Households with warm living rooms and bedrooms want one fitting in the middle of the ceiling that moves air and lights the room. We need a ceiling fan light: a motor-driven fan with a lamp in a glass shade below it. It replaces an existing lamp, so the ceiling offers one permanently live three-core 230 V, 50 Hz earthed supply and no wall control. One fitter must be able to hang and wire it with both hands free.

People change the speed and switch the lamp daily, each independently, standing on the floor. They reverse the airflow twice a year, from a step. Rooms are dry, with ceilings 2.6 m high that may be 3° out of level.

It fixes to a timber joist 45 mm wide with two 5 mm wood screws. It takes an E27 lamp of up to 60 W and standard glass shades with an 83 mm lipped neck.

| Need | Target or limit |
|---|---|
| Yearly volume | 100,000 |
| Span over the blades | at most 1,200 mm |
| Airflow on high | at least 30 m³/min |
| Speeds | three; low at most two thirds of high |
| Lowest point of the blades | at most 300 mm below the ceiling |
| Gap from blades to ceiling | at least 200 mm |
| Bottom of the shade | at most 550 mm below the ceiling |
| Reach to speed and lamp controls | 2.05 m above the floor |
| Mass with lamp and shade | at most 6 kg |
| Input on high, with an 8 W lamp | at most 70 W |
| Suspension | holds four times the fan's weight |
| Pull on a daily control | 100 N |
| Downward push on a blade tip | 10 N |
| Duty | continuous, in a room at 40 °C |

# The design

## What the ceiling and the room fix

At the 6 kg limit, four times the weight is 6 × 9.81 × 4 = 235 N. Every link from the joist to the motor shaft may have to carry that. A 10 N push on a blade tip 530 mm out puts 5.3 Nm on the motor's bearings.

The blades have a band only 100 mm deep, from 200 to 300 mm under the ceiling. Motor, switches and shade must then end by 550 mm.

## Choosing the layout

| Question | Chosen | Alternative, and why it loses |
|---|---|---|
| Span | 1,060 mm | Flow goes with the cube of span at one speed: 900 mm would give 0.61 of it, about 24 m³/min. At 1,200 mm the blades need 1.9 times the torque. |
| Drive | 14-pole induction motor, rotor outside, blades on its shell | A 4-pole motor's field turns at 1,500 rpm and needs a reduction. A brushless motor uses less power but needs electronics beside a hot lamp. |
| Hanging | ball in a seat | A rigid flange on a ceiling 3° out puts opposite blade tips 1,060 × sin 3° = 55 mm apart in height. |
| Daily controls | two pull chains | A remote control adds a receiver and can be lost; the supply has no cores for a wall control. |
| Blades | 5 mm MDF, about 0.17 kg each | 1 mm steel weighs 0.36 kg; four would take the 5.43 kg fan to about 6.2 kg. |

A 156 mm rod puts the lowest blade edge about 265 mm below the ceiling and the highest blade bolt about 225 mm below it.

## Hanging it plumb, and keeping it there

The load runs from shaft to coupling, clevis pin, rod, ball pin, ball, canopy, four M4 screws, ceiling plate, two wood screws and joist. The canopy carries the fan itself, so the ball needs no bracket of its own. Each 6 mm pin sees 235 / (2 × 28.3) = 4 MPa in shear.

The ball swings 15° along its groove and 4° the other ways. A tab on the canopy stands in the groove and takes the motor's reaction, so the wires don't twist.

The rod is 22 mm tube with an 18 mm bore. Beside a 6 mm pin that leaves (18 − 6) / 2 = 6 mm for the 5.3 mm cable sheath. A 20 mm tube with the same wall leaves 5 mm.

Reversing could unscrew the shaft from its coupling. A lock screw with a 2 mm dog therefore stands in a blind seat in the shaft. At an estimated starting torque of 0.29 Nm the dog sees 0.29 / 0.0055 = 53 N. The seat is 1 mm deep in a 2 mm wall, and the leads lie behind it.

For wiring, a hook under the ceiling plate holds the fan by a hole in the canopy's rim.

## A slow motor without gears

The field turns at 120 × 50 / 14 = 429 rpm. Blade drag holds the shell to roughly 200 to 220 rpm on high, an estimate still to be tested. Series capacitors of 2.5 and 1.5 µF give medium and low.

The stator has a 153 mm diameter and the rotor a 153.6 mm bore, so the gap is 0.3 mm. To hold it, both covers are bored to 178.7 mm and pressed on the 178.78 mm rotor. The upper cover's bearing pocket is bored in the same chucking as its rotor seat. The lower bearing slides in its seat on a wave washer, which takes out end play. The shell's weight rests on the upper bearing, which sits on a shaft shoulder.

The shaft stands still and is hollow, so the leads run through it to the switches and lamp.

## Blades that take a duster

Each arm is 2.5 mm steel, 40 mm wide at its neck, 425 mm from the tip. A 10 N push gives 10 × 425 / (40 × 2.5² / 6) = 102 MPa, and the blade's own weight adds about 9 MPa. S355 leaves room for rougher handling.

The arms set a pitch of 8°. A steeper blade moves more air per turn but asks more torque of a motor already running at half its field's speed.

## Chains, lamp and heat under the motor

The cup below the motor holds two pull switches and the reversing slide switch. A 100 N pull bends its top where the shaft nut grips, so a 3 mm disc backs the 1.2 mm sheet.

The collar under the cup has an 84 mm bore for the 83 mm shade neck. Three thumb screws reach 3.2 mm under the lip and press on a rubber band. Its 45 vents let out the lamp's heat. The lampholder's leads are silicone.

## Making 100,000 a year

| Pieces | Material | Process and what it asks |
|---|---|---|
| Canopy, covers, cup, collar, bearing seat | DC01, 1 to 1.5 mm | drawn, trimmed, pierced: one starting thickness, rounded corners, no undercuts; bearing and rotor seats bored afterwards |
| Ceiling plate; cup hub | DC01, 3 mm | pressed and tapped; blanked |
| Hook | S235 wire, 4 mm | bent, welded to the plate, zinc plated |
| Downrod | S235 tube | sawn, cross drilled, tapped |
| Coupling | C10C | cold formed, drilled, tapped |
| Shaft | C45 | turned, drilled, bearing seats ground; thread reliefs |
| Laminations | M400-50A, 0.5 mm | progressive die: one thickness |
| Rotor cage | A380 | die cast through the stack, skimmed: draft on rings and bosses |
| Blade arms | S355, 2.5 mm | blanked, twisted and ribbed: shallow ribs, gradual twist |
| Blades | MDF, 5 mm | drilled, routed, sealed, painted: constant thickness |
| Hanger ball; pulls | PA6-GF30; ABS | injection moulded: draft, cored from the hidden side |

The rod, the arms and the visible sheet pieces are powder coated, with bare lands under the earth lugs. The coupling is zinc plated.

Bought parts include two 6202-2Z bearings with C3 clearance, switches, capacitor, thermal cut-out, lampholder, lamp, glass shade, chains, wire and fasteners. The upper bearing is tight on both rings, hence C3.

## Building from the shaft outwards

1. Rivet the stator, press it on the shaft and wind it.
2. Press the upper bearing into its cover and the lower one on the shaft. Close both covers on the rotor, with the ram bearing on the cover and the inner ring, and fit the four nuts.
3. Fit the coupling. Drill the lock seat to a stop, never through.
4. Fit the cup with its switches, then connect and fit the collar.
5. Fit arms and blades, then the rod with ball and canopy. A station stops any fan that lacks a pin, the R-clip or the lock screw.
6. On site, screw up the plate, check both joist screws, hang the fan on the hook and wire it. Turn the canopy onto two loose screws, add two more, tighten all four and check them. Fit lamp and shade.

## Against the brief

| Target | Verdict |
|---|---|
| 100,000 a year | not shown: the processes suit it, but cycle times, above all for winding, must be worked out; not costed |
| Span ≤ 1,200 mm | met, 1,060 mm |
| Airflow ≥ 30 m³/min | to be tested; estimate 40 at 220 rpm, 36 at 200 |
| Three speeds, low ≤ 2/3 of high | to be tested; estimate 115 to 120 rpm on low |
| Blades ≤ 300 mm down | met on a level ceiling, about 265 mm; not shown under a ceiling 3° out: one tip is at 292 mm before sag, and 1° of error in an arm's bend adds 7.5 mm. Set that tolerance or shorten the rod |
| Ceiling gap ≥ 200 mm | met, about 225 mm over the bolts; 216 mm at one tip under a ceiling 3° out |
| Shade ≤ 550 mm down | met, 492 mm |
| Controls at 2.05 m | met; the pulls end at 1.97 m under a 2.6 m ceiling |
| Mass ≤ 6 kg | met, 5.43 kg |
| Input ≤ 70 W | to be tested; rated 58 W |
| Four times the weight | to be tested at 220 N; 5.43 kg needs 213 N |
| 100 N on a chain | to be tested; the chain hangs 87 mm from the axis, so the 3 mm disc in the cup's top alone sees 100 × 87 / (47.7 × 3² / 6) = 122 MPa, and DC01 may yield from 140 MPa. A 2.5 mm disc would see 100 × 87 / (47.7 × 2.5² / 6) = 175 MPa, and a hard tug could bend the cup |
| 10 N on a blade tip | to be tested; by estimate the hung fan swings aside at about 7 N, and the upper cover limits the load at about 15 N. Where the ball has only 4°, the push lands on the canopy's tab, whose strength must be worked out before release |
| Continuous at 40 °C | to be tested; winding estimated at 118 °C |
| Joist, supply, E27 thread, shade neck, 3° ceiling, reversing | met: two 5.5 mm slots in line along the joist, L, N and E terminals, an E27 holder, an 84 mm bore for the 83 mm neck, at least 4° of swing, a slide switch 2.27 m up |
| Heat of a 60 W lamp | to be tested |
| One fitter, both hands free | to be tested; the hook carries at most the fan's 53 N while it is wired |

These weak spots stay open:

- The winding's leads are rated for 125 °C, so the first samples must have their temperature rise measured. The lamp and earth leads beside them in the shaft are rated for only 90 °C, and must change to 125 °C wire unless the shaft proves cooler.
- Only about 4 W of the motor's input reaches the air, and the casting alloy in the cage costs some speed. If the airflow falls short, the cage needs purer aluminium.
- Starting torque on low is small, about 0.055 Nm by estimate. It must be compared with the bearings' friction, and the 1.5 µF raised if it is too little.
- There is no second safety wire, so the suspension relies on each pin, screw and lock being fitted: one forgotten part could bring the fan down. The line therefore has a station that stops any fan lacking its ball pin, clevis pin, R-clip or lock screw, and the leaflet has the fitter check both joist screws before the fan goes up and all four canopy screws after. A safety wire isn't in the model yet; it must be added unless the buyer agrees to do without.

design.py (build123d, millimetres) builds the pieces and their assembly, and ends with product, the parts list, where each made piece names the folder of its shop programs. Its other words: bodies: what moves as one, the first standing still; joins: how the copies of a body hold; joints: a tree, each at 0 in the pose drawn; holds_by: the pair that keeps a setting, or hand, or load; lifts_off: kept on by its weight, or free to be pulled out; cables: drawn only; order: each copy with the way it comes from, and how far; show: about six seconds of the product at work; stands: false if it is held, hung or bolted down; mounted: what a wall, door or bench holds; in_place: wound, tied or threaded where it sits; carries: the load of its use; yearly: how many are made in a year; spec: the ratings, loads, sizes and flows of such a product; turn: leaves its place by turning. Part 1 of 2:

FILE: design.py
"""Four-blade ceiling fan with an opal globe light and two pull chains."""
import math
from functools import cache

from build123d import *


UP = (Align.CENTER, Align.CENTER, Align.MIN)
DOWN = (Align.CENTER, Align.CENTER, Align.MAX)
FLIP = Rot(180, 0, 0)
M3_CLEAR, M4_CLEAR, M5_CLEAR = 3.4, 4.5, 5.5
M5_CLINCH = 6.4  # hole for a self-clinching nut
TOOTHED_T, SPRING_T, WASHER_T, LUG_T, BARREL_R = 0.5, 1.2, 1, 0.75, 1.65  # lock washers and earth lugs
EARTH_LAND = 12  # spot left bare of powder under each earth lug

# A drawn profile is its outer face from the axis to the rim: (r, z, corner radius).
FLARE = 0.1  # short walls open by this much toward the rim
SLIP = 0.3  # play a side where one drawn, coated piece goes into another

# Canopy and ceiling plate
CANOPY_Z, CANOPY_R, CANOPY_H, CANOPY_T = 580, 68, 53, 1
CANOPY = [(0, 0), (38, 0, 3), (39, 4, 2), (41, 5.5, 2), (48.5, 27, 14), (62.5, 35, 3), (64, 38.5, 1.5),
          (CANOPY_R, 38.5, 2.5), (CANOPY_R, CANOPY_H)]
STANDOFF = 2  # from the canopy's rim to the ceiling
CEILING = CANOPY_Z + CANOPY_H + STANDOFF
FLUTES, FLUTE_AT, FLUTE_SLOPE, FLUTE_L, FLUTE_R, FLUTE_H = 60, (56.5, 31.6), 30, 7, 3, 0.8
SEAT_D, TAB_W, TAB_L, TAB_AT = 48, 4, 3.5, 104
FLOOR_HOLE_D, FLOOR_HOLE_R = 4.5, 29.5
CANOPY_AT, RIM_SCREW_SPREAD, RIM_SCREW_DROP = -79, 18, 7
BAYONET_L, NOTCH_AT, NOTCH_W, NOTCH_H = 10, -21, 9, 3
PLATE_R, PLATE_W, PLATE_T, PLATE_EAR, PLATE_SINK = CANOPY_R - CANOPY_T - SLIP, 36, 3, 15, 3.5
PLATE = [(0, -PLATE_SINK), (26, -PLATE_SINK, 4), (33, 0, 6), (PLATE_R - FLARE, 0, 5), (PLATE_R, -PLATE_EAR)]
EAR_LEAD, EAR_LEAD_H, EAR_END_W = 2.4, 4, 16  # the ears taper to find the canopy
HOOK_AT, HOOK_D, HOOK_R, HOOK_LEG, HOOK_DROP, HOOK_CURL, HOOK_TIP = (38, 5), 4, 6, 14, 10, 150, 8
JOIST_SLOT_X, JOIST_SLOT_L, STRIP_X, PLATE_EARTH_AT = 51, 12, -9, (14, -5)
CLAMP_AT, CLAMP_BORE, CLAMP_T, CLAMP_W, CLAMP_SCREW_X = (7, 11), 5, 1.2, 10, 10.5  # nylon P-clip
STRIP_PITCH, STRIP_W, STRIP_H, STRIP_BODY_H, STRIP_WIRE_Z, STRIP_SCREW_Y = 8, 16.5, 13, 6.4, 3.4, 4.2

# Ball, downrod and coupling
BALL_R, BALL_WALL, BALL_RIM, BALL_GATE, GROOVE_W, GROOVE_R = 30, 2.5, 1.5, (3, 1.5, 1), 8, 14.5
BALL_Z = CANOPY_Z + CANOPY_T + math.sqrt(BALL_R ** 2 - (SEAT_D / 2) ** 2)
ROD_Z, ROD_D, ROD_WALL, ROD_L = 444, 22, 2, 156
ROD_TOP, ROD_BORE = ROD_Z + ROD_L, ROD_D + 0.4
PIN_D, PIN_HOLE, CLEVIS_Z, CLEVIS_L, CLEVIS_END = 6, 6.3, 452, 35, 4
BALL_PIN_Z, BALL_PIN_L, BALL_SCREW_Z, SOCKET_Z = ROD_TOP - 16, 40, ROD_TOP - 5, ROD_Z - 1
COUPLING_Z, COUPLING_H, COUPLING_D, COUPLING_NECK_D, COUPLING_STEP = 426, 36, 28, 22, 13
ROD_SCREWS, ROD_SCREW_Z, LOCK_SCREW_AT, LOCK_SCREW_Z = (40, 140), 450, 190, 434
LOCK_L, DOG_D, DOG_L, DOG_HOLE = 10, 2, 1, 2.4  # the lock screw's dog pegs the shaft, so its thread can't run back

# Motor shell
MOTOR_Z, MOTOR_TOP, SEAM_Z, SEAM_GAP, MOTOR_R, COVER_CORNER = 343, 390, 373.5, 0.5, 90.7, 4
LEDGE_H, CONE_H, CROWN_H, SHAFT_HOLE, CROWN_HOLE = 21, 8, 21, 19, 24
LOWER_T, UPPER_T = 1, 1.5
LOWER_R = MOTOR_R - UPPER_T + LOWER_T
LOWER_COVER = [(0, 0), (48, 0, 100), (80, LEDGE_H, 2), (LOWER_R - FLARE, LEDGE_H, COVER_CORNER),
               (LOWER_R, SEAM_Z - MOTOR_Z)]
REGISTER_STOCK, REGISTER_L = 0.15, 5  # both rims are bored to grip the rotor
LEAD_IN, LEAD_SLOPE = 0.5, math.tan(math.radians(30))  # at the mouth of each bore
REGISTER_D = 2 * (MOTOR_R - UPPER_T + REGISTER_STOCK)
BEARING_BORE, BEARING_D, BEARING_W, BEARING_INNER_D = 15, 35, 11, 21.4  # bearing 6202-2Z/C3
WAVE_H = 1.7  # the wave washer is 3.8 high when free and presses with 60 N here
SEAT_T, SEAT_H, SEAT_STOCK, SEAT_CORNER = 1.5, 14, 0.3, 2
SEAT_R = BEARING_D / 2 - SEAT_STOCK + SEAT_T
SEAT = [(0, 0), (SEAT_R - FLARE, 0, SEAT_CORNER), (SEAT_R, SEAT_H)]
POCKET_D = BEARING_D - 0.02  # N7 for the turning outer ring of the upper 6202
UPPER_COVER = [(0, CROWN_H), (SEAT_R - FLARE, CROWN_H, SEAT_CORNER), (SEAT_R, CONE_H, 2), (27, CONE_H, 10), (58, 0, 8),
               (MOTOR_R - FLARE, 0, COVER_CORNER), (MOTOR_R, SEAM_Z + SEAM_GAP - MOTOR_TOP)]  # cone and bearing pocket
LOWER_SEAT_Z = MOTOR_Z + LOWER_T
LOWER_BEARING_Z, UPPER_BEARING_Z = LOWER_SEAT_Z + SEAT_T + WAVE_H, MOTOR_TOP + CROWN_H - UPPER_T - BEARING_W

# Induction motor: 14 poles, two rings of coils, cage rotor outside
STACK_Z, SHEETS, SHEET_T, STATOR_D, AIR_GAP, POLES = 369, 19, 0.5, 153, 0.3, 14
STACK_H = SHEETS * SHEET_T
MAIN_SLOT_R, AUX_SLOT_R, SLOT_D, SLOT_MOUTH = 67, 50, 13, 2.2
LINER_T, LINER_OUT, WEDGE_T, WEDGE_W = 0.25, 3, 0.5, 6  # cuffed liners hold the coils 3 off the iron
CORE_HOLES, CORE_HOLE_D, CORE_HOLE_R, RIVET_D, RIVET_HOLE, RIVET_R = 7, 16, 28, 4, 4.1, 37
COIL_W, COIL_T, CUTOUT = 7, 3.5, (15, 6.5, 3)
ROTOR_D, ROTOR_BORE = REGISTER_D + 0.08, STATOR_D + 2 * AIR_GAP
BARS, BAR_D, BAR_R, ROTOR_HOLES = 59, 3.8, 79.2, 12
# Each rotor sheet lies one stud hole further round than the last: the holes stay in line, and the bars skew by 9 degrees.
SHEET_TURN = 360 / ROTOR_HOLES
SKEW_STEP = math.remainder(SHEET_TURN, 360 / BARS)
BAR_CORE_D, BAR_BOW = 3.1, 0.14  # a bar is drawn straight and smooth, without the metal in the sheets' steps
RING_R, RING_W, RING_H = 82.3, 10.4, STACK_Z - MOTOR_Z - LEDGE_H - LOWER_T
STUDS, STUD_R, STUD_L, STUD_HOLE = 4, 83.5, 30, 3.6  # M3 weld studs clamp both covers on the rotor
BOSS_D, BOSS_H, CAGE_DRAFT = 7.4, MOTOR_TOP - UPPER_T - STACK_Z - STACK_H, 3
SHAFT_Z, SHAFT_TOP, SHAFT_BORE, SHAFT_THREAD, RELIEF_D, RELIEF_W = 312, 440, 8, 12, 10.6, 2  # M12x1
COLLAR_D, CORE_D, CORE_LEAD, LEAD_HOLE_D, LEAD_HOLE_Z = 20, 18, 1.5, 7, 363.5
SLEEVE_T, SLEEVE_TIGHT, SLEEVE_OUT, BUSH_L = 0.5, 0.2, 3, 7
LEAD_D, SHEATH_D = 2.1, 5.3  # 0.5 mm2 (H05V2-K, where no other is named), and the sheath round three leads
LOWER_SLEEVE_L = LEAD_HOLE_Z - LEAD_HOLE_D / 2 - SHAFT_Z + SLEEVE_OUT
UPPER_SLEEVE_L = SHAFT_TOP - LEAD_HOLE_Z - LEAD_HOLE_D / 2 + SLEEVE_OUT

# Blades and arms; x runs outward from the motor's axis
BLADES, BLADE_AT, SWEEP, BLADE_T, PITCH, DROOP = 4, 45, 1060, 5, 8, 2
ROOT_X, ROOT_R, SHOULDER, TIP_FLANK = 151, 52, (507, 63), (522, 16)
NOSE_BOLT_X, HORN_X, HORN_Y, HORN_R = 108.5, 158, 43, 7.5
BLADE_BOLTS = [(NOSE_BOLT_X, 0), (HORN_X, HORN_Y), (HORN_X, -HORN_Y)]
ARM_T, NECK_W, TWIST_FROM, TWIST_TO, PALM_R = 2.5, 40, MOTOR_R - COVER_CORNER, 98, 50.5
FOOT_X, FOOT_Y, FOOT_R = 75, 27, 7.5  # the screws stand over the rotor's end ring, outside the coils
ARM_BOLTS = [(FOOT_X, FOOT_Y), (FOOT_X, -FOOT_Y)]
CUSP_X, BAY = 141, ((137, 16), (145, 31))
OPENING = [(116, 7), (127, 7), (132, 27)]
RIB_R, RIB_FROM, RIB_ARC, RIB_ROUND, RIB_H = 43, 101, 62, 4, 1.2
PALM = Pos(TWIST_TO, 0, 0) * Rot(0, DROOP, 0) * Rot(-PITCH, 0, 0) * Pos(-TWIST_TO, 0, 0)

# Switch cup, collar and light
CUP_TOP, CUP_R, CUP_H, CUP_T, CUP_AT = 329, 42.5, 52, 1.2, -10
CUP = [(0, 0), (CUP_R, 0, 5), (CUP_R, -CUP_H)]
PULL_SWITCH_Z, NECK_D, NECK_NUT_D, NECK_NUT_L, SWITCH_CASE = 301, 8, 11, 10.5, (24, 16, 19)
CUP_HOLE, NECK_HOLE, NIPPLE_HOLE = 12.3, 8.3, 10.3  # for M12x1, M8x0.75 and the M10x1 lamp tube
HUB_D, HUB_T, CUP_EARTH_AT, PAN_EARTH_AT = 60, 3, (14, -18), (-12, -20)
SLIDER_Z, SLIDER_W, SLIDER_L, SLIDER_TRAVEL, SLIDER_SCREWS = 305.5, 6.5, 7, 6, 28.5
SIDE_SCREWS, SIDE_SCREW_Z = (-37.5, 82.5, 202.5), 281.5
PAN_TOP, PAN_R = 287, CUP_R - CUP_T - SLIP  # the collar's closed end, inside the cup
COLLAR_Z, COLLAR_T, COLLAR_BORE = 258, 1.5, 84  # takes the 3 1/4 inch (83 mm) neck of standard shades
COLLAR_R, COLLAR_STEP = COLLAR_BORE / 2 + COLLAR_T, CUP_TOP - CUP_H - 0.3 - PAN_TOP
COLLAR = [(0, 0), (PAN_R - FLARE, 0, 3.5), (PAN_R, COLLAR_STEP, 1.5), (COLLAR_R, COLLAR_STEP - 2.5, 3),
          (COLLAR_R, COLLAR_Z - PAN_TOP)]
VENTS, VENT_L, VENT_W, VENT_SLANT, VENT_ROWS = 24, 9, 2.6, 23, (270.5, 264)
GLOBE_SCREW_Z, GLOBE_NECK_R, GLOBE_LIP_R, GLOBE_Z, GLOBE_T = 264, 37, 41, 143.5, 2
GLOBE_LIP_Z, GLOBE_H = GLOBE_SCREW_Z + 1.5 - GLOBE_Z, 126.5
GLOBE = [(0, 0), (3, 0, 8), (26, 13.5, 60), (74.5, 31.5, 15), (87.5, 96.5, 19), (60, 110.5, 30), (GLOBE_NECK_R, 114, 2),
         (GLOBE_NECK_R, GLOBE_H)]
THUMB_L, THUMB_HEAD_D, THUMB_HEAD_H = 10, 8, 4
BAND_T, BAND_W, BAND_SQUEEZE = 1, 5, 0.2  # rubber between the thumb screws and the glass
CAPACITOR, CAPACITOR_Y, CAPACITOR_EAR = (47, 20, 32), 21, (14.5, 5.5)
E27, HOLDER_H, HOLDER_DEEP, NIPPLE_L, NIPPLE_IN = 26.5, 54, 30, 15, 9  # E27 holder on an M10x1 tube
NIPPLE_BORE, LAMP_SLEEVE_L = 7.5, NIPPLE_L + 2 * SLEEVE_OUT  # a sleeve keeps the lamp's leads off the tube's ends
HOLDER_Z, HOLDER_FOOT = PAN_TOP - COLLAR_T, HOLDER_H - HOLDER_DEEP
BULB_D, BULB_L = 60, 108  # A60; the globe has room for one 112 long
CHAIN_R, CHAIN_BEND, CHAIN_TOP, BEAD_D, BEAD_PITCH, LINK_D, STROKE = 86.8, 235, 226, 3, 3.6, 1, 12
PULL_Z, PULL_H, PULL_D, PULL_BELLY, PULL_TOP_D, PULL_FOOT_D = (9, 0), 44, 18, 12, 7, 12
PULL_MOUTH, PULL_SEAT_D, PULL_SEAT_Z, PULL_HOLE = 10, 5, 36, 3.3

CANOPY_FRAME, CUP_FRAME = Rot(0, 0, CANOPY_AT), Rot(0, 0, CUP_AT)
PLATE_FRAME, ROD_FRAME = CANOPY_FRAME * Rot(0, 0, RIM_SCREW_SPREAD / 2), CANOPY_FRAME * Rot(0, 0, TAB_AT)
VENT_PLACES = [(SIDE_SCREWS[0] + 360 / VENTS * i, z, slant)
               for z, slant in zip(VENT_ROWS, (-VENT_SLANT, VENT_SLANT)) for i in range(VENTS)
               if i % (VENTS // len(SIDE_SCREWS)) or slant < 0]  # the globe screws take three places in the lower row


def radial(angle, r, z):
    """A place on an upright wall: its z points outward, its y up."""
    return Rot(0, 0, angle) * Pos(r, 0, z) * Rot(90, 90, 0)


def form(profile, inset=0):
    """The solid inside a drawn profile, or inside its inner face."""
    with BuildPart() as body:
        with BuildSketch(Plane.XZ):
            with BuildLine():
                line = FilletPolyline([p[:2] for p in profile], radius=[p[2] for p in profile[1:-1]], mode=Mode.PRIVATE)
                if inset:
                    line = line.offset_2d(inset, side=Side.LEFT if profile[-1][1] > 0 else Side.RIGHT, closed=False)
                add(line)
                floor, rim = sorted((line @ 0, line @ 1), key=lambda p: p.X)
                Polyline(rim, (0, rim.Y), floor)
            make_face()
        revolve(axis=Axis.Z)
    return body.part


def drawn(profile, thickness):
    with BuildPart() as shell:
        add(form(profile))
        add(form(profile, thickness), mode=Mode.SUBTRACT)
    return shell.part


def pierce(places, d, depth=4):
    """Holes through a wall, along each place's z."""
    with Locations(*places):
        Cylinder(d / 2, 2 * depth, mode=Mode.SUBTRACT)


PLATE_EAR_HOLES = [radial(a + side * RIM_SCREW_SPREAD / 2, PLATE_R, -RIM_SCREW_DROP - STANDOFF)
                   for a in (0, 180) for side in (-1, 1)]
PLATE_STRIP_HOLES = [Pos(STRIP_X + side * STRIP_PITCH / 2, 0, -PLATE_SINK) for side in (-1, 1)]
PLATE_EARTH_HOLE = Pos(*PLATE_EARTH_AT, -PLATE_SINK)
PLATE_CLAMP_HOLE = Pos(*CLAMP_AT, -PLATE_SINK) * Pos(CLAMP_SCREW_X, 0)


def make_ceiling_plate():
    with BuildPart() as plate:
        add(drawn(PLATE, PLATE_T))
        Box(3 * PLATE_R, PLATE_W, 3 * PLATE_EAR, mode=Mode.INTERSECT)
        for plane, edge, end in ((Plane.XZ, PLATE_R, PLATE_R - EAR_LEAD), (Plane.YZ, PLATE_W / 2, EAR_END_W / 2)):
            with BuildSketch(plane):
                Polygon((end, -PLATE_EAR), (edge, -PLATE_EAR), (edge, EAR_LEAD_H - PLATE_EAR), align=None)
                mirror(about=Plane.YZ)
            extrude(amount=PLATE_R, both=True, mode=Mode.SUBTRACT)
        with BuildSketch():
            with Locations((JOIST_SLOT_X, 0), (-JOIST_SLOT_X, 0)):
                SlotOverall(JOIST_SLOT_L, M5_CLEAR)
        extrude(amount=-PLATE_EAR, mode=Mode.SUBTRACT)
        pierce(PLATE_EAR_HOLES + [PLATE_CLAMP_HOLE], 4)
        pierce([PLATE_EARTH_HOLE], M4_CLEAR)
        pierce(PLATE_STRIP_HOLES, 2.5)
    return plate.part


def make_hook():
    """The fan hangs here, by a hole in the canopy's rim, while it is wired."""
    with BuildPart() as hook:
        with BuildLine() as path:
            leg = Line((-HOOK_LEG, 0), (0, 0))
            knee = JernArc(leg @ 1, leg % 1, HOOK_R, 90)
            shank = PolarLine(knee @ 1, HOOK_DROP, 90)
            bowl = JernArc(shank @ 1, shank % 1, HOOK_R, HOOK_CURL)
            PolarLine(bowl @ 1, HOOK_TIP, 90 + HOOK_CURL)
        with BuildSketch(Plane.YZ.offset(-HOOK_LEG)):
            Circle(HOOK_D / 2)
        sweep(path=path.line)
    return hook.part


def canopy_form(inset=0):
    """The bell with its ring of flutes."""
    with BuildPart() as flute:
        with BuildSketch():
            SlotCenterToCenter(FLUTE_L, 2 * (FLUTE_R - inset))
            split(bisect_by=Plane.XZ)
        revolve(axis=Axis.X)
    place = Pos(FLUTE_AT[0], 0, FLUTE_AT[1]) * Rot(0, -FLUTE_SLOPE, 0) * Pos(0, 0, FLUTE_R - FLUTE_H)
    with BuildPart() as bell:
        add(form(CANOPY, inset))
        with PolarLocations(0, FLUTES):
            add(place * flute.part)
    return bell.part


def rim_cutouts():
    """Bayonet slot in the canopy's rim, about its screw, and the notch beside it."""
    with BuildSketch() as cutouts:
        with Locations((-BAYONET_L / 2, 0)):
            SlotCenterToCenter(BAYONET_L, M4_CLEAR)
        with Locations((-BAYONET_L, 0)):
            Rectangle(M4_CLEAR + 0.5, RIM_SCREW_DROP + 1, align=(Align.CENTER, Align.MIN))
        with Locations((NOTCH_AT, RIM_SCREW_DROP)):
            Polygon((0, -NOTCH_H), (NOTCH_W / 2 + 1.5, 1), (-NOTCH_W / 2 - 1.5, 1), align=None)
    return cutouts.sketch


def ball_seat():
    """The hole that the ball lies in, with the tab that keeps it from turning."""
    with BuildSketch() as seat:
        Circle(SEAT_D / 2)
        with PolarLocations(SEAT_D / 2, 1, TAB_AT):
            RectangleRounded(2 * TAB_L, TAB_W, 1, mode=Mode.SUBTRACT)
    return seat.sketch


FLOOR_HOLES = [Rot(0, 0, TAB_AT + a) * Pos(FLOOR_HOLE_R, 0) for a in (60, 180, 300)]
CANOPY_SLOTS = [radial(a, CANOPY_R, CANOPY_H - RIM_SCREW_DROP) for a in (0, 180)]
CANOPY_HOLES = [Rot(0, 0, RIM_SCREW_SPREAD) * place for place in CANOPY_SLOTS]


def make_canopy():
    with BuildPart() as canopy:
        add(canopy_form())
        add(canopy_form(CANOPY_T), mode=Mode.SUBTRACT)
        extrude(ball_seat(), amount=2 * CANOPY_T, both=True, mode=Mode.SUBTRACT)
        pierce(FLOOR_HOLES, FLOOR_HOLE_D)
        pierce(CANOPY_HOLES, M4_CLEAR)
        with BuildSketch(*CANOPY_SLOTS):
            add(rim_cutouts())
        extrude(amount=10, both=True, mode=Mode.SUBTRACT)
    return canopy.part


def ball_window():
    with BuildSketch(Plane.YZ) as window:
        with Locations((0, BALL_SCREW_Z - BALL_Z - 5)):
            Trapezoid(10, BALL_R, 91, align=(Align.CENTER, Align.MIN))
    return window.sketch


def ball_moulding():
    """A ribbed bowl round a sleeve; the origin is the sphere's centre."""
    top, sleeve_r = ROD_TOP - BALL_Z, ROD_BORE / 2 + BALL_WALL
    with BuildPart() as ball:
        Sphere(BALL_R)
        Sphere(BALL_R - BALL_WALL, mode=Mode.SUBTRACT)
        split(bisect_by=Plane.XY.offset(-BALL_RIM), keep=Keep.BOTTOM)
        with BuildSketch(Plane.XY.offset(-BALL_RIM)):  # ribs
            Rectangle(2 * BALL_R, 1.2, rotation=45)
            Rectangle(2 * BALL_R, 1.2, rotation=-45)
        extrude(amount=-BALL_R, taper=-0.7)
        with Locations((0, 0, top)):
            Cone(sleeve_r + 0.5, sleeve_r, BALL_R, align=DOWN)
        Sphere(BALL_R, mode=Mode.INTERSECT)
        with Locations((0, -BALL_R, -BALL_RIM)):  # gate stub
            Box(*BALL_GATE, align=(Align.CENTER, Align.MIN, Align.MAX))
        with Locations((0, 0, top)):
            Cone(ROD_BORE / 2 + 0.3, ROD_BORE / 2, BALL_R + top, align=DOWN, mode=Mode.SUBTRACT)
        with BuildSketch(Plane.XY.offset(-BALL_R)):  # groove for the canopy's tab
            with Locations((GROOVE_R, 0)):
                Rectangle(BALL_R, GROOVE_W, align=(Align.MIN, Align.CENTER))
        extrude(amount=BALL_R, taper=1, mode=Mode.SUBTRACT)
        with BuildSketch(Plane.XZ):  # saddles for the pin
            with Locations((0, BALL_PIN_Z - BALL_Z - PIN_D / 2)):
                Trapezoid(PIN_HOLE + 0.7, BALL_R, 91, align=(Align.CENTER, Align.MIN))
        extrude(amount=sleeve_r + 2, both=True, mode=Mode.SUBTRACT)
        extrude(ball_window(), amount=sleeve_r + 3, mode=Mode.SUBTRACT)  # in the sleeve, for the earth lug
        extrude(Pos(-sleeve_r - 3, 0) * ball_window(), amount=-BALL_R, mode=Mode.SUBTRACT)  # in the bowl, for the screw
    return ball.part


BALL_SCREW_HOLE = radial(180, ROD_BORE / 2 + BALL_WALL + 0.12, BALL_SCREW_Z - BALL_Z)

def make_ball():
    with BuildPart() as ball:
        add(ball_moulding())
        pierce([BALL_SCREW_HOLE], M4_CLEAR)
    return ball.part


ROD_PIN_HOLES = [radial(90, ROD_D / 2, z - ROD_Z) for z in (CLEVIS_Z, BALL_PIN_Z)]

# Two short screws leave the bore free: one clamps the earth lug, the other pegs the ball
ROD_SCREW_HOLES = [radial(a, ROD_D / 2, BALL_SCREW_Z - ROD_Z) for a in (0, 180)]


def make_downrod():
    with BuildPart() as rod:
        Cylinder(ROD_D / 2, ROD_L, align=UP)
        Cylinder(ROD_D / 2 - ROD_WALL, ROD_L, align=UP, mode=Mode.SUBTRACT)
        pierce(ROD_PIN_HOLES, PIN_HOLE, ROD_D)
        pierce(ROD_SCREW_HOLES, 4)
    return rod.part


COUPLING = [(0, 0), (COUPLING_NECK_D / 2 - 0.5, 0), (COUPLING_NECK_D / 2, 0.5), (COUPLING_NECK_D / 2, COUPLING_STEP),
            (COUPLING_D / 2, COUPLING_STEP + 2.5), (COUPLING_D / 2, COUPLING_H - 0.5), (COUPLING_D / 2 - 0.5, COUPLING_H),
            (ROD_BORE / 2, COUPLING_H), (ROD_BORE / 2, SOCKET_Z - COUPLING_Z), (0, SOCKET_Z - COUPLING_Z)]
COUPLING_PIN_HOLE = radial(90, COUPLING_D / 2, CLEVIS_Z - COUPLING_Z)
COUPLING_SCREW_HOLES = [*[radial(a, COUPLING_D / 2, ROD_SCREW_Z - COUPLING_Z) for a in ROD_SCREWS],
                        radial(LOCK_SCREW_AT, COUPLING_NECK_D / 2, LOCK_SCREW_Z - COUPLING_Z)]


def make_coupling():
    with BuildPart() as coupling:
        with BuildSketch(Plane.XZ):
            Polygon(*COUPLING, align=None)
        revolve(axis=Axis.Z)
        pierce([Location()], SHAFT_THREAD, COUPLING_H)
        pierce([COUPLING_PIN_HOLE], PIN_HOLE, COUPLING_D)
        pierce(COUPLING_SCREW_HOLES, 3, 7)
    return coupling.part


# (diameter, level of its upper end), from the bottom up; the bearing seats are k5
SHAFT = [(SHAFT_THREAD, CUP_TOP - RELIEF_W), (RELIEF_D, CUP_TOP), (BEARING_BORE - 0.3, LOWER_BEARING_Z - 1),
         (BEARING_BORE + 0.01, LOWER_BEARING_Z + BEARING_W), (COLLAR_D, STACK_Z), (CORE_D + 0.08, STACK_Z + STACK_H + 1),
         (CORE_D - 0.5, UPPER_BEARING_Z), (BEARING_BORE + 0.01, UPPER_BEARING_Z + BEARING_W + 1),
         (BEARING_BORE - 0.3, COUPLING_Z), (RELIEF_D, COUPLING_Z + RELIEF_W), (SHAFT_THREAD, SHAFT_TOP)]
SHAFT_CHAMFER, SHAFT_CENTRE = 0.6, 9
LEAD_HOLES = [radial(a, COLLAR_D / 2, LEAD_HOLE_Z - SHAFT_Z) for a in (0, 180)]
LOCK_HOLE = ROD_FRAME * radial(LOCK_SCREW_AT, SHAFT_THREAD / 2, LOCK_SCREW_Z - SHAFT_Z)


def make_shaft():
    with BuildPart() as shaft:
        start = SHAFT_Z
        for d, end in SHAFT:
            with Locations((0, 0, start - SHAFT_Z)):
                Cylinder(d / 2, end - start, align=UP)
            start = end
        with Locations((0, 0, STACK_Z + STACK_H + 1 - SHAFT_Z)):  # lead-in for the stator
            Cone((CORE_D + 0.08) / 2, (CORE_D - 0.5) / 2, CORE_LEAD, align=UP)
        ends = shaft.edges().filter_by(GeomType.CIRCLE).sort_by(Axis.Z)
        chamfer([ends[0], ends[-1]], SHAFT_CHAMFER)
        Hole(SHAFT_BORE / 2)
        with Locations((0, 0, SHAFT_TOP - SHAFT_Z)):
            CounterSinkHole(SHAFT_BORE / 2, SHAFT_CENTRE / 2, counter_sink_angle=60)
        pierce(LEAD_HOLES[:1], LEAD_HOLE_D, COLLAR_D + 1)
        pierce([LOCK_HOLE], DOG_HOLE, DOG_L)  # blind, so that neither drill nor dog reaches the leads
    return shaft.part


SLOT_RINGS = [(MAIN_SLOT_R, 0), (AUX_SLOT_R, 180 / POLES)]
CORE_HOLE_PLACES = PolarLocations(CORE_HOLE_R, CORE_HOLES).locations
RIVET_PLACES = PolarLocations(RIVET_R, CORE_HOLES, 180 / CORE_HOLES).locations


def stator_slot(r):
    with BuildSketch() as slot:
        with Locations((r, 0)):
            Circle(SLOT_D / 2)
            Rectangle(STATOR_D / 2 + 1 - r, SLOT_MOUTH, align=(Align.MIN, Align.CENTER))
    return slot.sketch


def make_stator_lamination():
    with BuildPart() as sheet:
        with BuildSketch():
            Circle(STATOR_D / 2)
            Circle(CORE_D / 2, mode=Mode.SUBTRACT)
            with Locations(*CORE_HOLE_PLACES):
                Circle(CORE_HOLE_D / 2, mode=Mode.SUBTRACT)
            with Locations(*RIVET_PLACES):
                Circle(RIVET_HOLE / 2, mode=Mode.SUBTRACT)
            for r, start in SLOT_RINGS:
                with PolarLocations(0, POLES, start):
                    add(stator_slot(r), mode=Mode.SUBTRACT)
        extrude(amount=SHEET_T)
    return sheet.part


BAR_PLACES, ROTOR_HOLE_PLACES = PolarLocations(BAR_R, BARS).locations, PolarLocations(STUD_R, ROTOR_HOLES).locations
STUD_PLACES = ROTOR_HOLE_PLACES[::ROTOR_HOLES // STUDS]
ROTOR_SHEET_PLACES = [Pos(0, 0, i * SHEET_T) * Rot(0, 0, i * SHEET_TURN) for i in range(SHEETS)]


def make_rotor_lamination():
    with BuildPart() as sheet:
        with BuildSketch():
            Circle(ROTOR_D / 2)
            Circle(ROTOR_BORE / 2, mode=Mode.SUBTRACT)
            with Locations(*BAR_PLACES):
                Circle(BAR_D / 2, mode=Mode.SUBTRACT)
            with Locations(*ROTOR_HOLE_PLACES):
                Circle(STUD_HOLE / 2, mode=Mode.SUBTRACT)
        extrude(amount=SHEET_T)
    return sheet.part


def cage_ends(stock=0):
    """End rings and stud bosses; the origin is the stack's underside."""
    with BuildPart() as ends:
        with BuildSketch(Plane.XZ):
            with Locations((RING_R, STACK_H), Location((RING_R, 0), 180)):
                Trapezoid(RING_W, RING_H, 90 - CAGE_DRAFT, align=(Align.CENTER, Align.MIN))
        revolve(axis=Axis.Z)
        fillet(ends.edges().group_by(Axis.Z)[0], 1)
        with Locations(*STUD_PLACES):
            with Locations((0, 0, STACK_H)):
                Cone(BOSS_D / 2, BOSS_D / 2 - 0.2, BOSS_H + stock, align=UP)
                Cone(STUD_HOLE / 2, STUD_HOLE / 2 + 0.2, BOSS_H + stock, align=UP, mode=Mode.SUBTRACT)
            Cone(STUD_HOLE / 2 + 0.8, STUD_HOLE / 2, RING_H, align=DOWN, mode=Mode.SUBTRACT)  # room for the stud's flange
    return ends.part


def cage_bars():
    """The metal that fills the stack: skewed bars, and pins in the holes that take no stud."""
    foot, head = (Vector(BAR_R + BAR_BOW, 0, i * SHEET_T).rotate(Axis.Z, (i - 0.5) * SKEW_STEP) for i in (0, SHEETS))
    with BuildPart() as bar:
        with BuildSketch():
            with Locations(foot):
                Circle(BAR_CORE_D / 2)
        extrude(amount=(head - foot).length, dir=head - foot)
    pin = Solid.make_cylinder(STUD_HOLE / 2, STACK_H)
    return [*PolarLocations(0, BARS) * bar.part, *[place * pin for place in ROTOR_HOLE_PLACES if place not in STUD_PLACES]]


def make_rotor_cage():
    with BuildPart() as cage:
        add(cage_ends())
        add(cage_bars())
    return cage.part


def bored(place, d, depth):
    """A bore with a lead-in, from a mouth whose z points into it."""
    with BuildSketch(place * Plane.XZ.location) as section:
        Polygon((0, 0), (d / 2 + LEAD_IN * LEAD_SLOPE, 0), (d / 2, LEAD_IN), (d / 2, depth), (0, depth), align=None)
    revolve(section.sketch, axis=Axis.Z, mode=Mode.SUBTRACT)


def make_lower_cover():
    with BuildPart() as cover:
        add(drawn(LOWER_COVER, LOWER_T))
        pierce([Location()], SHAFT_HOLE)
        bored(Pos(0, 0, LOWER_COVER[-1][1]) * FLIP, REGISTER_D, REGISTER_L)
    return cover.part


ARM_PLACES = PolarLocations(0, BLADES, BLADE_AT).locations
ARM_SCREW_PLACES = [arm * Pos(*at) for arm in ARM_PLACES for at in ARM_BOLTS]


def make_upper_cover():
    with BuildPart() as cover:
        add(drawn(UPPER_COVER, UPPER_T))
        pierce([Pos(0, 0, CROWN_H)], CROWN_HOLE)
        pierce(STUD_PLACES, STUD_HOLE)
        pierce(ARM_SCREW_PLACES, M5_CLINCH)
        bored(Pos(0, 0, UPPER_COVER[-1][1]), REGISTER_D, REGISTER_L)
        bored(Location(), POCKET_D, CROWN_H - UPPER_T)
    return cover.part


def make_bearing_seat():
    with BuildPart() as seat:
        add(form(SEAT))
        bored(Pos(0, 0, SEAT_H) * FLIP, BEARING_D, SEAT_H - SEAT_T)  # H7: the lower 6202 slides on its wave washer
        pierce([Location()], SHAFT_HOLE)  # the weld jig's pin centres it on the cover's hole
    return seat.part


def arm_outline():
    """Forked foot, neck and crescent, as seen from above."""
    neck_x = ROOT_X - math.sqrt(PALM_R ** 2 - (NECK_W / 2) ** 2)
    with BuildSketch() as outline:
        with BuildLine():
            fork = SagittaArc((FOOT_X - FOOT_R / 2, 0), (FOOT_X - FOOT_R, FOOT_Y), -1)
            toe = RadiusArc(fork @ 1, (FOOT_X, FOOT_Y + FOOT_R), FOOT_R)
            neck = SagittaArc(toe @ 1, (neck_x, NECK_W / 2), -2.5)
            back = RadiusArc(neck @ 1, (ROOT_X, PALM_R), PALM_R)
            Line(back @ 1, (HORN_X, HORN_Y + HORN_R))
            horn = ThreePointArc((HORN_X, HORN_Y + HORN_R), (HORN_X + HORN_R, HORN_Y), (HORN_X, HORN_Y - HORN_R))
            bay = TangentArc(horn @ 1, BAY[1], tangent=horn % 1)
            ThreePointArc(bay @ 1, BAY[0], (CUSP_X, 0))
            mirror(about=Plane.XZ)
        make_face()
    return outline.sketch


def arm_openings():
    a, b, c = OPENING
    with BuildSketch() as openings:
        with BuildLine():
            Line(a, b)
            SagittaArc(b, c, 1.5)
            SagittaArc(c, a, -2.5)
        make_face()
        fillet(openings.vertices(), 1)
        mirror(about=Plane.XZ)
    return openings.sketch


def arm_form(inset=0):
    """The solid above the arm's underside, or above its upper face: flat foot, twist, ribbed palm."""
    with BuildPart() as rib:
        with BuildSketch(Plane.XZ):
            with Locations((RIB_R, RIB_ROUND - RIB_H)):
                Circle(RIB_ROUND - inset)
        revolve(axis=Axis.Z, revolution_arc=RIB_ARC)
        with Locations(*[Rot(0, 0, a) * Pos(RIB_R, 0, RIB_ROUND - RIB_H) * Rot(0, 90, 0) for a in (0, RIB_ARC)]):
            Sphere(RIB_ROUND - inset - 0.01)
    with BuildPart() as body:
        for x, place in ((FOOT_X - 20, Location()), (TWIST_FROM, Location()), (TWIST_TO, PALM), (HORN_X + 20, PALM)):
            with BuildSketch(place * Plane.YZ.offset(x).location):
                with Locations((0, inset)):
                    Rectangle(2 * PALM_R + 20, 30 - inset, align=(Align.CENTER, Align.MIN))
        loft(ruled=True)
        with Locations(*[PALM * Pos(ROOT_X, 0) * Rot(0, 0, a) for a in (RIB_FROM, -RIB_FROM - RIB_ARC)]):
            add(rib.part)
    return body.part


def make_blade_arm():
    with BuildPart() as arm:
        add(arm_form())
        add(arm_form(ARM_T), mode=Mode.SUBTRACT)
        extrude(arm_outline() - arm_openings(), amount=15, both=True, mode=Mode.INTERSECT)
        pierce([Pos(*at) for at in ARM_BOLTS] + [PALM * Pos(*at) for at in BLADE_BOLTS], M5_CLEAR)
    return arm.part


def blade_outline():
    with BuildSketch() as outline:
        with BuildLine():
            root = RadiusArc((ROOT_X - ROOT_R, 0), (ROOT_X, ROOT_R), ROOT_R)
            FilletPolyline(root @ 1, SHOULDER, TIP_FLANK, (SWEEP / 2, 0), radius=[20, 60])
            mirror(about=Plane.XZ)
        make_face()
    return outline.sketch


def make_blade():
    with BuildPart() as blade:
        extrude(blade_outline(), amount=BLADE_T, dir=(0, 0, 1))
        with Locations(*BLADE_BOLTS):
            Hole(M5_CLEAR / 2)
    return blade.part


CUP_NECKS = [radial(a, CUP_R, PULL_SWITCH_Z - CUP_TOP) for a in (0, 180)]
CUP_WINDOW = radial(-90, CUP_R, SLIDER_Z - CUP_TOP)
CUP_SLIDER_HOLES = [CUP_WINDOW * Pos(0, y) for y in (SLIDER_SCREWS / 2, -SLIDER_SCREWS / 2)]
CUP_SIDE_HOLES = [radial(a, CUP_R, SIDE_SCREW_Z - CUP_TOP) for a in SIDE_SCREWS]
CUP_EARTH_HOLE = Pos(*CUP_EARTH_AT)
WINDOW = (SLIDER_W + 0.6, SLIDER_L + SLIDER_TRAVEL + 0.6)


def make_switch_cup():
    with BuildPart() as cup:
        add(drawn(CUP, CUP_T))
        pierce([Location()], CUP_HOLE)
        pierce([CUP_EARTH_HOLE], M4_CLEAR)
        pierce(CUP_NECKS, NECK_HOLE)
        pierce(CUP_SLIDER_HOLES + CUP_SIDE_HOLES, M3_CLEAR)
        with Locations(CUP_WINDOW):
            Box(*WINDOW, 8, mode=Mode.SUBTRACT)
    return cup.part


def make_cup_hub():
    """Spreads a pull on the chains over the cup's thin top."""
    with BuildPart() as hub:
        Cylinder(HUB_D / 2, HUB_T, align=UP)
        pierce([Location()], CUP_HOLE)
        pierce([CUP_EARTH_HOLE], M4_CLEAR)
    return hub.part


def vent():
    with BuildSketch() as leaf:
        with BuildLine():
            SagittaArc((-VENT_L / 2 - 1, 0), (VENT_L / 2 + 1, 0), VENT_W / 2)
            mirror(about=Plane.XZ)
        make_face()
        fillet(leaf.vertices(), 0.5)
    return leaf.sketch


COLLAR_VENTS = [radial(a, COLLAR_R, z - PAN_TOP) * Rot(0, 0, slant) for a, z, slant in VENT_PLACES]
COLLAR_SIDE_HOLES = [radial(a, PAN_R, SIDE_SCREW_Z - PAN_TOP) for a in SIDE_SCREWS]
COLLAR_GLOBE_HOLES = [radial(a, COLLAR_R, GLOBE_SCREW_Z - PAN_TOP) for a in SIDE_SCREWS]
CAPACITOR_SCREW, PAN_EARTH_HOLE = Pos(*CAPACITOR_EAR), Pos(*PAN_EARTH_AT)


def make_shade_collar():
    """A stepped cup: its closed end carries the lamp holder, its skirt the globe."""
    leaf = extrude(vent(), amount=3, both=True)
    with BuildPart() as collar:
        add(drawn(COLLAR, COLLAR_T))
        pierce([Location()], NIPPLE_HOLE)
        pierce([PAN_EARTH_HOLE], M4_CLEAR)
        pierce([CAPACITOR_SCREW, *COLLAR_SIDE_HOLES, *COLLAR_GLOBE_HOLES], 3)
        with Locations(*COLLAR_VENTS):
            add(leaf, mode=Mode.SUBTRACT)
    return collar.part


def make_pull():
    """A hollow teardrop; the chain's end cap catches on the seat inside."""
    with BuildPart() as pull:
        with BuildSketch(Plane.XZ):
            with BuildLine():
                belly = (PULL_D / 2, PULL_BELLY)
                TangentArc(belly, (PULL_FOOT_D / 2, 0), tangent=(-0.02, -1))
                TangentArc(belly, (PULL_TOP_D / 2, PULL_H), tangent=(-0.02, 1))
                Polyline((PULL_FOOT_D / 2, 0), (PULL_MOUTH / 2, 0), (PULL_MOUTH / 2 - 0.3, PULL_BELLY + 6),
                         (PULL_SEAT_D / 2, PULL_SEAT_Z), (PULL_HOLE / 2, PULL_SEAT_Z),
                         (PULL_HOLE / 2 + 0.1, PULL_H), (PULL_TOP_D / 2, PULL_H))
            make_face()
        revolve(axis=Axis.Z)
    return pull.part


# Bought parts

def make_globe():
    with BuildPart() as globe:
        add(form(GLOBE))
        with Locations((0, 0, GLOBE_LIP_Z)):
            Cylinder(GLOBE_LIP_R, GLOBE_H - GLOBE_LIP_Z, align=UP)  # 3 1/4 inch lipped neck
        add(form(GLOBE, GLOBE_T), mode=Mode.SUBTRACT)
    return globe.part


def make_ring(bore, d, h):
    with BuildPart() as ring:
        Cylinder(d / 2, h, align=UP)
        Hole(bore / 2)
    return ring.part


def make_sleeve(d, length):
    return make_ring(d - 2 * SLEEVE_T, d + SLEEVE_TIGHT, length)


def make_screw(d, length):
    """Cross-recessed pan head, ISO 7045."""
    head, high = {2.5: (5, 2.1), 3: (5.6, 2.4), 4: (8, 3.1), 5: (9.5, 3.7)}[d]
    with BuildPart() as screw:
        Cylinder(head / 2, high, align=UP)
        fillet(screw.edges().sort_by(Axis.Z)[-1], 0.6 * high)
        Cylinder(d / 2, length, align=DOWN)
        with Locations((0, 0, high)):
            Box(d, d / 4, high, mode=Mode.SUBTRACT)
            Box(d / 4, d, high, mode=Mode.SUBTRACT)
    return screw.part


def make_lock_screw():
    with BuildPart() as screw:
        add(make_screw(3, LOCK_L - DOG_L))
        Cylinder(DOG_D / 2, LOCK_L, align=DOWN)
    return screw.part


def make_thumb_screw():
    with BuildPart() as screw:
        Cylinder(THUMB_HEAD_D / 2, THUMB_HEAD_H, align=UP)
        with PolarLocations(THUMB_HEAD_D / 2, 18):
            Cylinder(0.35, THUMB_HEAD_H, align=UP, mode=Mode.SUBTRACT)  # knurl
        Cylinder(3 / 2, THUMB_L, align=DOWN)
    return screw.part


def make_rivet():
    with BuildPart() as rivet:
        with BuildSketch(Plane.XZ):
            with BuildLine():
                head = RadiusArc((0, 2.4), (3.5, 0), 4)
                tail = RadiusArc((3.5, -STACK_H), (0, -STACK_H - 2.4), 4)
                Polyline(head @ 1, (RIVET_D / 2, 0), (RIVET_D / 2, -STACK_H), tail @ 0)
                Line(tail @ 1, head @ 0)
            make_face()
        revolve(axis=Axis.Z)
    return rivet.part


def make_nut(d, flats, h, disc=None):
    """disc: diameter and height of the crown that holds a nylon insert."""
    with BuildPart() as nut:
        with BuildSketch():
            RegularPolygon(flats / 2, 6, major_radius=False)
        extrude(amount=h)
        if disc:
            Cylinder(disc[0] / 2, disc[1], align=UP)
        Hole(d / 2)
    return nut.part


def make_weld_stud():
    with BuildPart() as stud:
        Cylinder(4.5 / 2, 1, align=UP)
        Cylinder(3 / 2, STUD_L, align=UP)
    return stud.part

def make_cable_clamp():
    r = CLAMP_BORE / 2 + CLAMP_T
    with BuildPart() as clamp:
        with BuildSketch(Plane.XZ):
            Rectangle(CLAMP_SCREW_X + CLAMP_W / 2, 2 * CLAMP_T, align=(Align.MIN, Align.MIN))
            with Locations((0, r)):
                Circle(r)
                Circle(CLAMP_BORE / 2, mode=Mode.SUBTRACT)
        extrude(amount=CLAMP_W / 2, both=True)
        pierce([Pos(CLAMP_SCREW_X, 0)], 4.4)
    return clamp.part

def make_clinch_nut(d, shank, body):
    with BuildPart() as nut:
        Cylinder(body / 2, 2, align=UP)
        Cylinder(shank / 2, 0.9, align=DOWN)
        Hole(d / 2)
    return nut.part


def make_ball_pin():
    with BuildPart() as pin:
        Cylinder(PIN_D / 2, BALL_PIN_L, align=UP)
        chamfer(pin.edges().filter_by(GeomType.CIRCLE), 0.6)
    return pin.part


def make_clevis_pin():
    with BuildPart() as pin:
        Cylinder(PIN_D / 2, CLEVIS_L, align=DOWN)
        Cylinder(5, 2, align=UP)
        ends = pin.edges().filter_by(GeomType.CIRCLE).sort_by(Axis.Z)
        chamfer([ends[0], ends[-1]], 0.8)
        pierce([radial(90, 0, CLEVIS_END - CLEVIS_L)], 2, PIN_D)
    return pin.part


def make_r_clip(d=1.6, length=36):
    grip, loop, bend, y = (PIN_D + d) / 2 + 0.05, 2.4 * d, 2 * d, 3.2 * d
    x = math.sqrt((grip + bend) ** 2 - y ** 2)
    back = -x - math.sqrt((bend + loop) ** 2 - (y - loop) ** 2)
    f, g, tip = loop / (loop + bend), grip / (grip + bend), length + back - loop - d / 2
    with BuildPart() as clip:
        with BuildLine() as path:
            arc = Line((tip, 0), (back, 0))
            for to in ((back - f * (x + back), loop + f * (y - loop)), (-g * x, g * y), (g * x, g * y),
                       (x + 0.77 * bend, y - 0.64 * bend)):
                arc = TangentArc(arc @ 1, to, tangent=arc % 1)
        with BuildSketch(Plane.YZ.offset(tip)):
            Circle(d / 2)
        sweep(path=path.line)
    return clip.part


def make_wave_washer(t=0.4):
    wave, turns = (WAVE_H - t) / 2, [math.radians(a) for a in range(0, 360, 10)]
    rims = [Edge.make_spline([(r * math.cos(a), r * math.sin(a), wave + wave * math.cos(3 * a)) for a in turns],
                             periodic=True) for r in (29 / 2, 34.6 / 2)]
    with BuildPart() as washer:
        extrude(Face.make_surface_from_curves(*rims), amount=t, dir=(0, 0, 1))
    return washer.part


def make_slot_liners():
    with BuildPart() as liners:
        with BuildSketch(Plane.XY.offset(-LINER_OUT)):
            for r, start in SLOT_RINGS:
                with PolarLocations(r, POLES, start):
                    Circle(SLOT_D / 2 - 0.02)
                    Circle(SLOT_D / 2 - LINER_T, mode=Mode.SUBTRACT)
                    Rectangle(SLOT_D / 2, SLOT_MOUTH, align=(Align.MIN, Align.CENTER), mode=Mode.SUBTRACT)
        extrude(amount=STACK_H + 2 * LINER_OUT)
    return liners.part


def make_slot_wedges():
    """Strips that shut each slot's mouth once it is wound."""
    with BuildPart() as wedges:
        with BuildSketch(Plane.XY.offset(-LINER_OUT)):
            for r, start in SLOT_RINGS:
                with PolarLocations(r, POLES, start):
                    add(wedge_section())
        extrude(amount=STACK_H + 2 * LINER_OUT)
    return wedges.part


def wedge_section():
    with BuildSketch() as section:
        Circle(SLOT_D / 2 - LINER_T)
        Circle(SLOT_D / 2 - LINER_T - WEDGE_T, mode=Mode.SUBTRACT)
        Rectangle(SLOT_D, WEDGE_W, align=(Align.MIN, Align.CENTER), mode=Mode.INTERSECT)
    return section.sketch


def coil_radius(r):
    return r * math.cos(math.pi / POLES) + 0.6


def make_winding(r, start):
    """One coil a pole, each through two neighbouring slots."""
    span, high = 2 * (r * math.sin(math.pi / POLES) - COIL_T - 1), STACK_H + 2 * LINER_OUT
    with BuildPart() as coil:
        with BuildSketch(Plane.YZ.offset(coil_radius(r))):
            with Locations((0, STACK_H / 2)):
                RectangleRounded(span + 2 * COIL_T, high + 2 * COIL_T, COIL_T)
                Rectangle(span, high, mode=Mode.SUBTRACT)
        extrude(amount=COIL_W / 2, both=True)
    with BuildPart() as winding:
        with PolarLocations(0, POLES, start + 180 / POLES):
            add(coil.part)
    return winding.part


def make_cutout():
    with BuildPart() as cutout:
        Box(*CUTOUT, align=DOWN)
        fillet(cutout.edges().filter_by(Axis.X), 1)
    return cutout.part


def make_lacing():
    """Cord round a coil's end and the cut-out that lies on it."""
    with BuildPart() as lacing:
        with BuildSketch(Plane.YZ):
            half = [(CUTOUT[1] / 2, -CUTOUT[2]), (CUTOUT[1] / 2, 0), (COIL_T / 2, COIL_W)]
            bundle = Polygon(*half, *[(-y, z) for y, z in half[::-1]], align=None)
            offset(amount=0.6)
            add(bundle, mode=Mode.SUBTRACT)
        extrude(amount=1, both=True)
    return lacing.part


def make_pull_switch():
    """The origin lies on the cup's inner wall; the threaded neck points along z."""
    with BuildPart() as switch:
        with Locations((0, 0, -1.5)):
            Box(SWITCH_CASE[1], SWITCH_CASE[0], SWITCH_CASE[2], align=DOWN)
        fillet(switch.edges().filter_by(Axis.X), 3)
        Cylinder(NECK_NUT_D / 2, 1.5, align=DOWN)
        Cylinder(NECK_D / 2, 7, align=UP)
        with Locations((0, 0, 7)):
            Hole(BEAD_D / 2 + 0.5, 10)
    return switch.part


def make_neck_nut():
    with BuildPart() as nut:
        Cylinder(NECK_NUT_D / 2 - 0.6, NECK_NUT_L, align=UP)
        with Locations((0, 0, 0), (0, 0, NECK_NUT_L - 3)):
            Cylinder(NECK_NUT_D / 2, 3, align=UP)
        fillet(nut.edges().sort_by(Axis.Z)[-1], 1)
        Cylinder(NECK_D / 2, NECK_NUT_L - 2, align=UP, mode=Mode.SUBTRACT)
        Hole(BEAD_D / 2 + 1)
    return nut.part


def make_reverse_switch():
    """The origin lies on the cup's inner wall, in the middle of the window."""
    with BuildPart() as switch:
        with BuildSketch():
            SlotCenterToCenter(SLIDER_SCREWS, 6, rotation=90)
            with GridLocations(0, SLIDER_SCREWS, 1, 2):
                Circle(3 / 2, mode=Mode.SUBTRACT)
        extrude(amount=-1.6)
        with Locations((0, 0, -0.5)):
            Box(12, 22, 11, align=DOWN)
        Box(SLIDER_W + 0.2, SLIDER_L + SLIDER_TRAVEL, 4, align=DOWN, mode=Mode.SUBTRACT)
    return switch.part


def make_slider():
    with BuildPart() as slider:
        with Locations((0, 0, -4)):
            Box(SLIDER_W, SLIDER_L, 9.5, align=UP)
        chamfer(slider.edges().group_by(Axis.Z)[-1], 0.6)
    return slider.part


def make_capacitor():
    with BuildPart() as capacitor:
        with Locations((0, CAPACITOR_Y)):
            Box(*CAPACITOR, align=UP)
        fillet(capacitor.edges().filter_by(Axis.Y), 1)
        with BuildSketch():
            with Locations(CAPACITOR_EAR):
                with Locations((0, 3)):
                    SlotOverall(15, 9, rotation=90)
                Circle(M3_CLEAR / 2, mode=Mode.SUBTRACT)
        extrude(amount=2.5)
    return capacitor.part


def make_strip_housing():
    with BuildPart() as housing:
        Box(3 * STRIP_PITCH - 3, 5, 2.5, align=UP)
        with GridLocations(STRIP_PITCH, 0, 3, 1):
            Box(STRIP_PITCH - 1, STRIP_W, STRIP_BODY_H, align=UP)
            with GridLocations(0, 2 * STRIP_SCREW_Y, 1, 2):
                Cylinder(3, STRIP_H, align=UP)
                with Locations((0, 0, STRIP_H)):
                    Hole(2.25, STRIP_H - STRIP_WIRE_Z)
            with Locations(radial(90, 0, STRIP_WIRE_Z)):
                Cylinder(2.2, STRIP_W, mode=Mode.SUBTRACT)
        with GridLocations(STRIP_PITCH, 0, 2, 1):
            Hole(2.7 / 2)
    return housing.part


def make_strip_terminals():
    with BuildPart() as terminals:
        with GridLocations(STRIP_PITCH, 0, 3, 1):
            with Locations((0, STRIP_SCREW_Y, STRIP_WIRE_Z), (0, -STRIP_SCREW_Y, STRIP_WIRE_Z)):
                Cylinder(2, 8, align=UP)
            with Locations(radial(90, 0, STRIP_WIRE_Z)):
                Cylinder(2.2, STRIP_W - 3)
                Cylinder(1.4, STRIP_W, mode=Mode.SUBTRACT)
    return terminals.part


def make_earth_lug():
    with BuildPart() as lug:
        with BuildSketch():
            Circle(4)
            Rectangle(7, 2.8, align=(Align.MIN, Align.CENTER))
            Circle(4.3 / 2, mode=Mode.SUBTRACT)
        extrude(amount=LUG_T)
        with Locations(radial(0, 6.2, BARREL_R)):
            Cylinder(BARREL_R, 4.8, align=UP)
            Cylinder(0.9, 4.8, align=UP, mode=Mode.SUBTRACT)
    return lug.part


def make_crimp_cap():
    with BuildPart() as cap:
        Cone(3.5, 2.5, 12, align=UP)
        Cylinder(2, 7, align=UP, mode=Mode.SUBTRACT)
    return cap.part


def make_holder_body():
    floor, mouth = HOLDER_FOOT - 1.5, HOLDER_H - 8
    with BuildPart() as body:
        with BuildSketch(Plane.XZ):
            with BuildLine():
                Polyline((22, 16), (22, 22), (20, 22), (20, HOLDER_H), (17, HOLDER_H), (17, mouth), (13.85, mouth),
                         (13.85, floor), (0, floor), (0, floor - 2.5), (16, floor - 2.5), (16, 14), (5, 10), (5, 0),
                         (8, 0), (8, 7))
                RadiusArc((8, 7), (22, 16), -20)
            make_face()
        revolve(axis=Axis.Z)
        pierce([Pos(x, 0, floor - 1.5) for x in (0, 13.5)], 2.5, 5.5)  # ways for the two cores
    return body.part


def make_holder_contacts():
    with BuildPart() as contacts:
        with Locations((0, 0, HOLDER_FOOT + 2.5)):
            add(make_ring(E27, 27.6, 19.5))
        with Locations((0, 0, HOLDER_FOOT)):
            Cylinder(3.5, 1.5, align=DOWN)
    return contacts.part


def make_bulb_cap():
    with BuildPart() as cap:
        with BuildSketch(Plane.XZ):
            Polygon((0, 0), (4, 0), (10.5, 4), (E27 / 2, 6), (E27 / 2, 23), (0, 23), align=None)
        revolve(axis=Axis.Z)
    return cap.part


def make_bulb_globe():
    with BuildPart() as bulb:
        with Locations((0, 0, 23)):
            Cone(14.5, 25, 42, align=UP)
        with Locations((0, 0, BULB_L - BULB_D / 2)):
            Sphere(BULB_D / 2)
    return bulb.part


# Each bead chain is drawn as a draped run and a hanging run

def drape_path():
    """From a switch's neck over the globe's shoulder."""
    return FilletPolyline((CUP_R - 3, 0, PULL_SWITCH_Z), (CUP_R + NECK_NUT_L + 2, 0, PULL_SWITCH_Z), (CHAIN_R, 0, CHAIN_BEND),
                          (CHAIN_R, 0, CHAIN_TOP), radius=[2.5, 20], mode=Mode.PRIVATE)


def make_chain_drape():
    path = drape_path()
    beads = [path @ (1 - (i + 0.5) * BEAD_PITCH / path.length) for i in range(int(path.length / BEAD_PITCH))]
    with BuildPart() as chain:
        with Locations(*beads):
            Sphere(BEAD_D / 2)
    return chain.part


def make_chain_drop(pull_z):
    """Beads on their links, and the end cap that the pull rests on."""
    length = CHAIN_TOP - pull_z - PULL_SEAT_Z
    with BuildPart() as chain:
        with BuildSketch(Plane.XZ):
            Rectangle(LINK_D, length, align=UP[1:])
            with Locations(*[(0, length - (i + 0.5) * BEAD_PITCH) for i in range(int(length / BEAD_PITCH))]):
                Circle(BEAD_D / 2)
            Rectangle(PULL_SEAT_D - 0.4, 5, align=DOWN[1:])
            split(bisect_by=Plane.YZ)
        revolve(axis=Axis.Z)
    return chain.part


PLATE_UNDER = CEILING - PLATE_SINK - PLATE_T
STRIP = PLATE_FRAME * Pos(STRIP_X, 0, PLATE_UNDER) * FLIP
CLAMP = PLATE_FRAME * Pos(*CLAMP_AT, PLATE_UNDER) * FLIP
HOOK = PLATE_FRAME * Pos(*HOOK_AT, CEILING - PLATE_T - HOOK_D / 2) * Rot(0, 0, 90) * Rot(-90, 0, 0)
HUB_UNDER = CUP_TOP - CUP_T - HUB_T
PLATE_LUG = PLATE_FRAME * Pos(*PLATE_EARTH_AT, PLATE_UNDER) * FLIP * Rot(0, 0, 90)
CUP_LUG = CUP_FRAME * CUP_EARTH_HOLE * Pos(0, 0, HUB_UNDER) * FLIP
PAN_LUG = CUP_FRAME * PAN_EARTH_HOLE * Pos(0, 0, PAN_TOP)
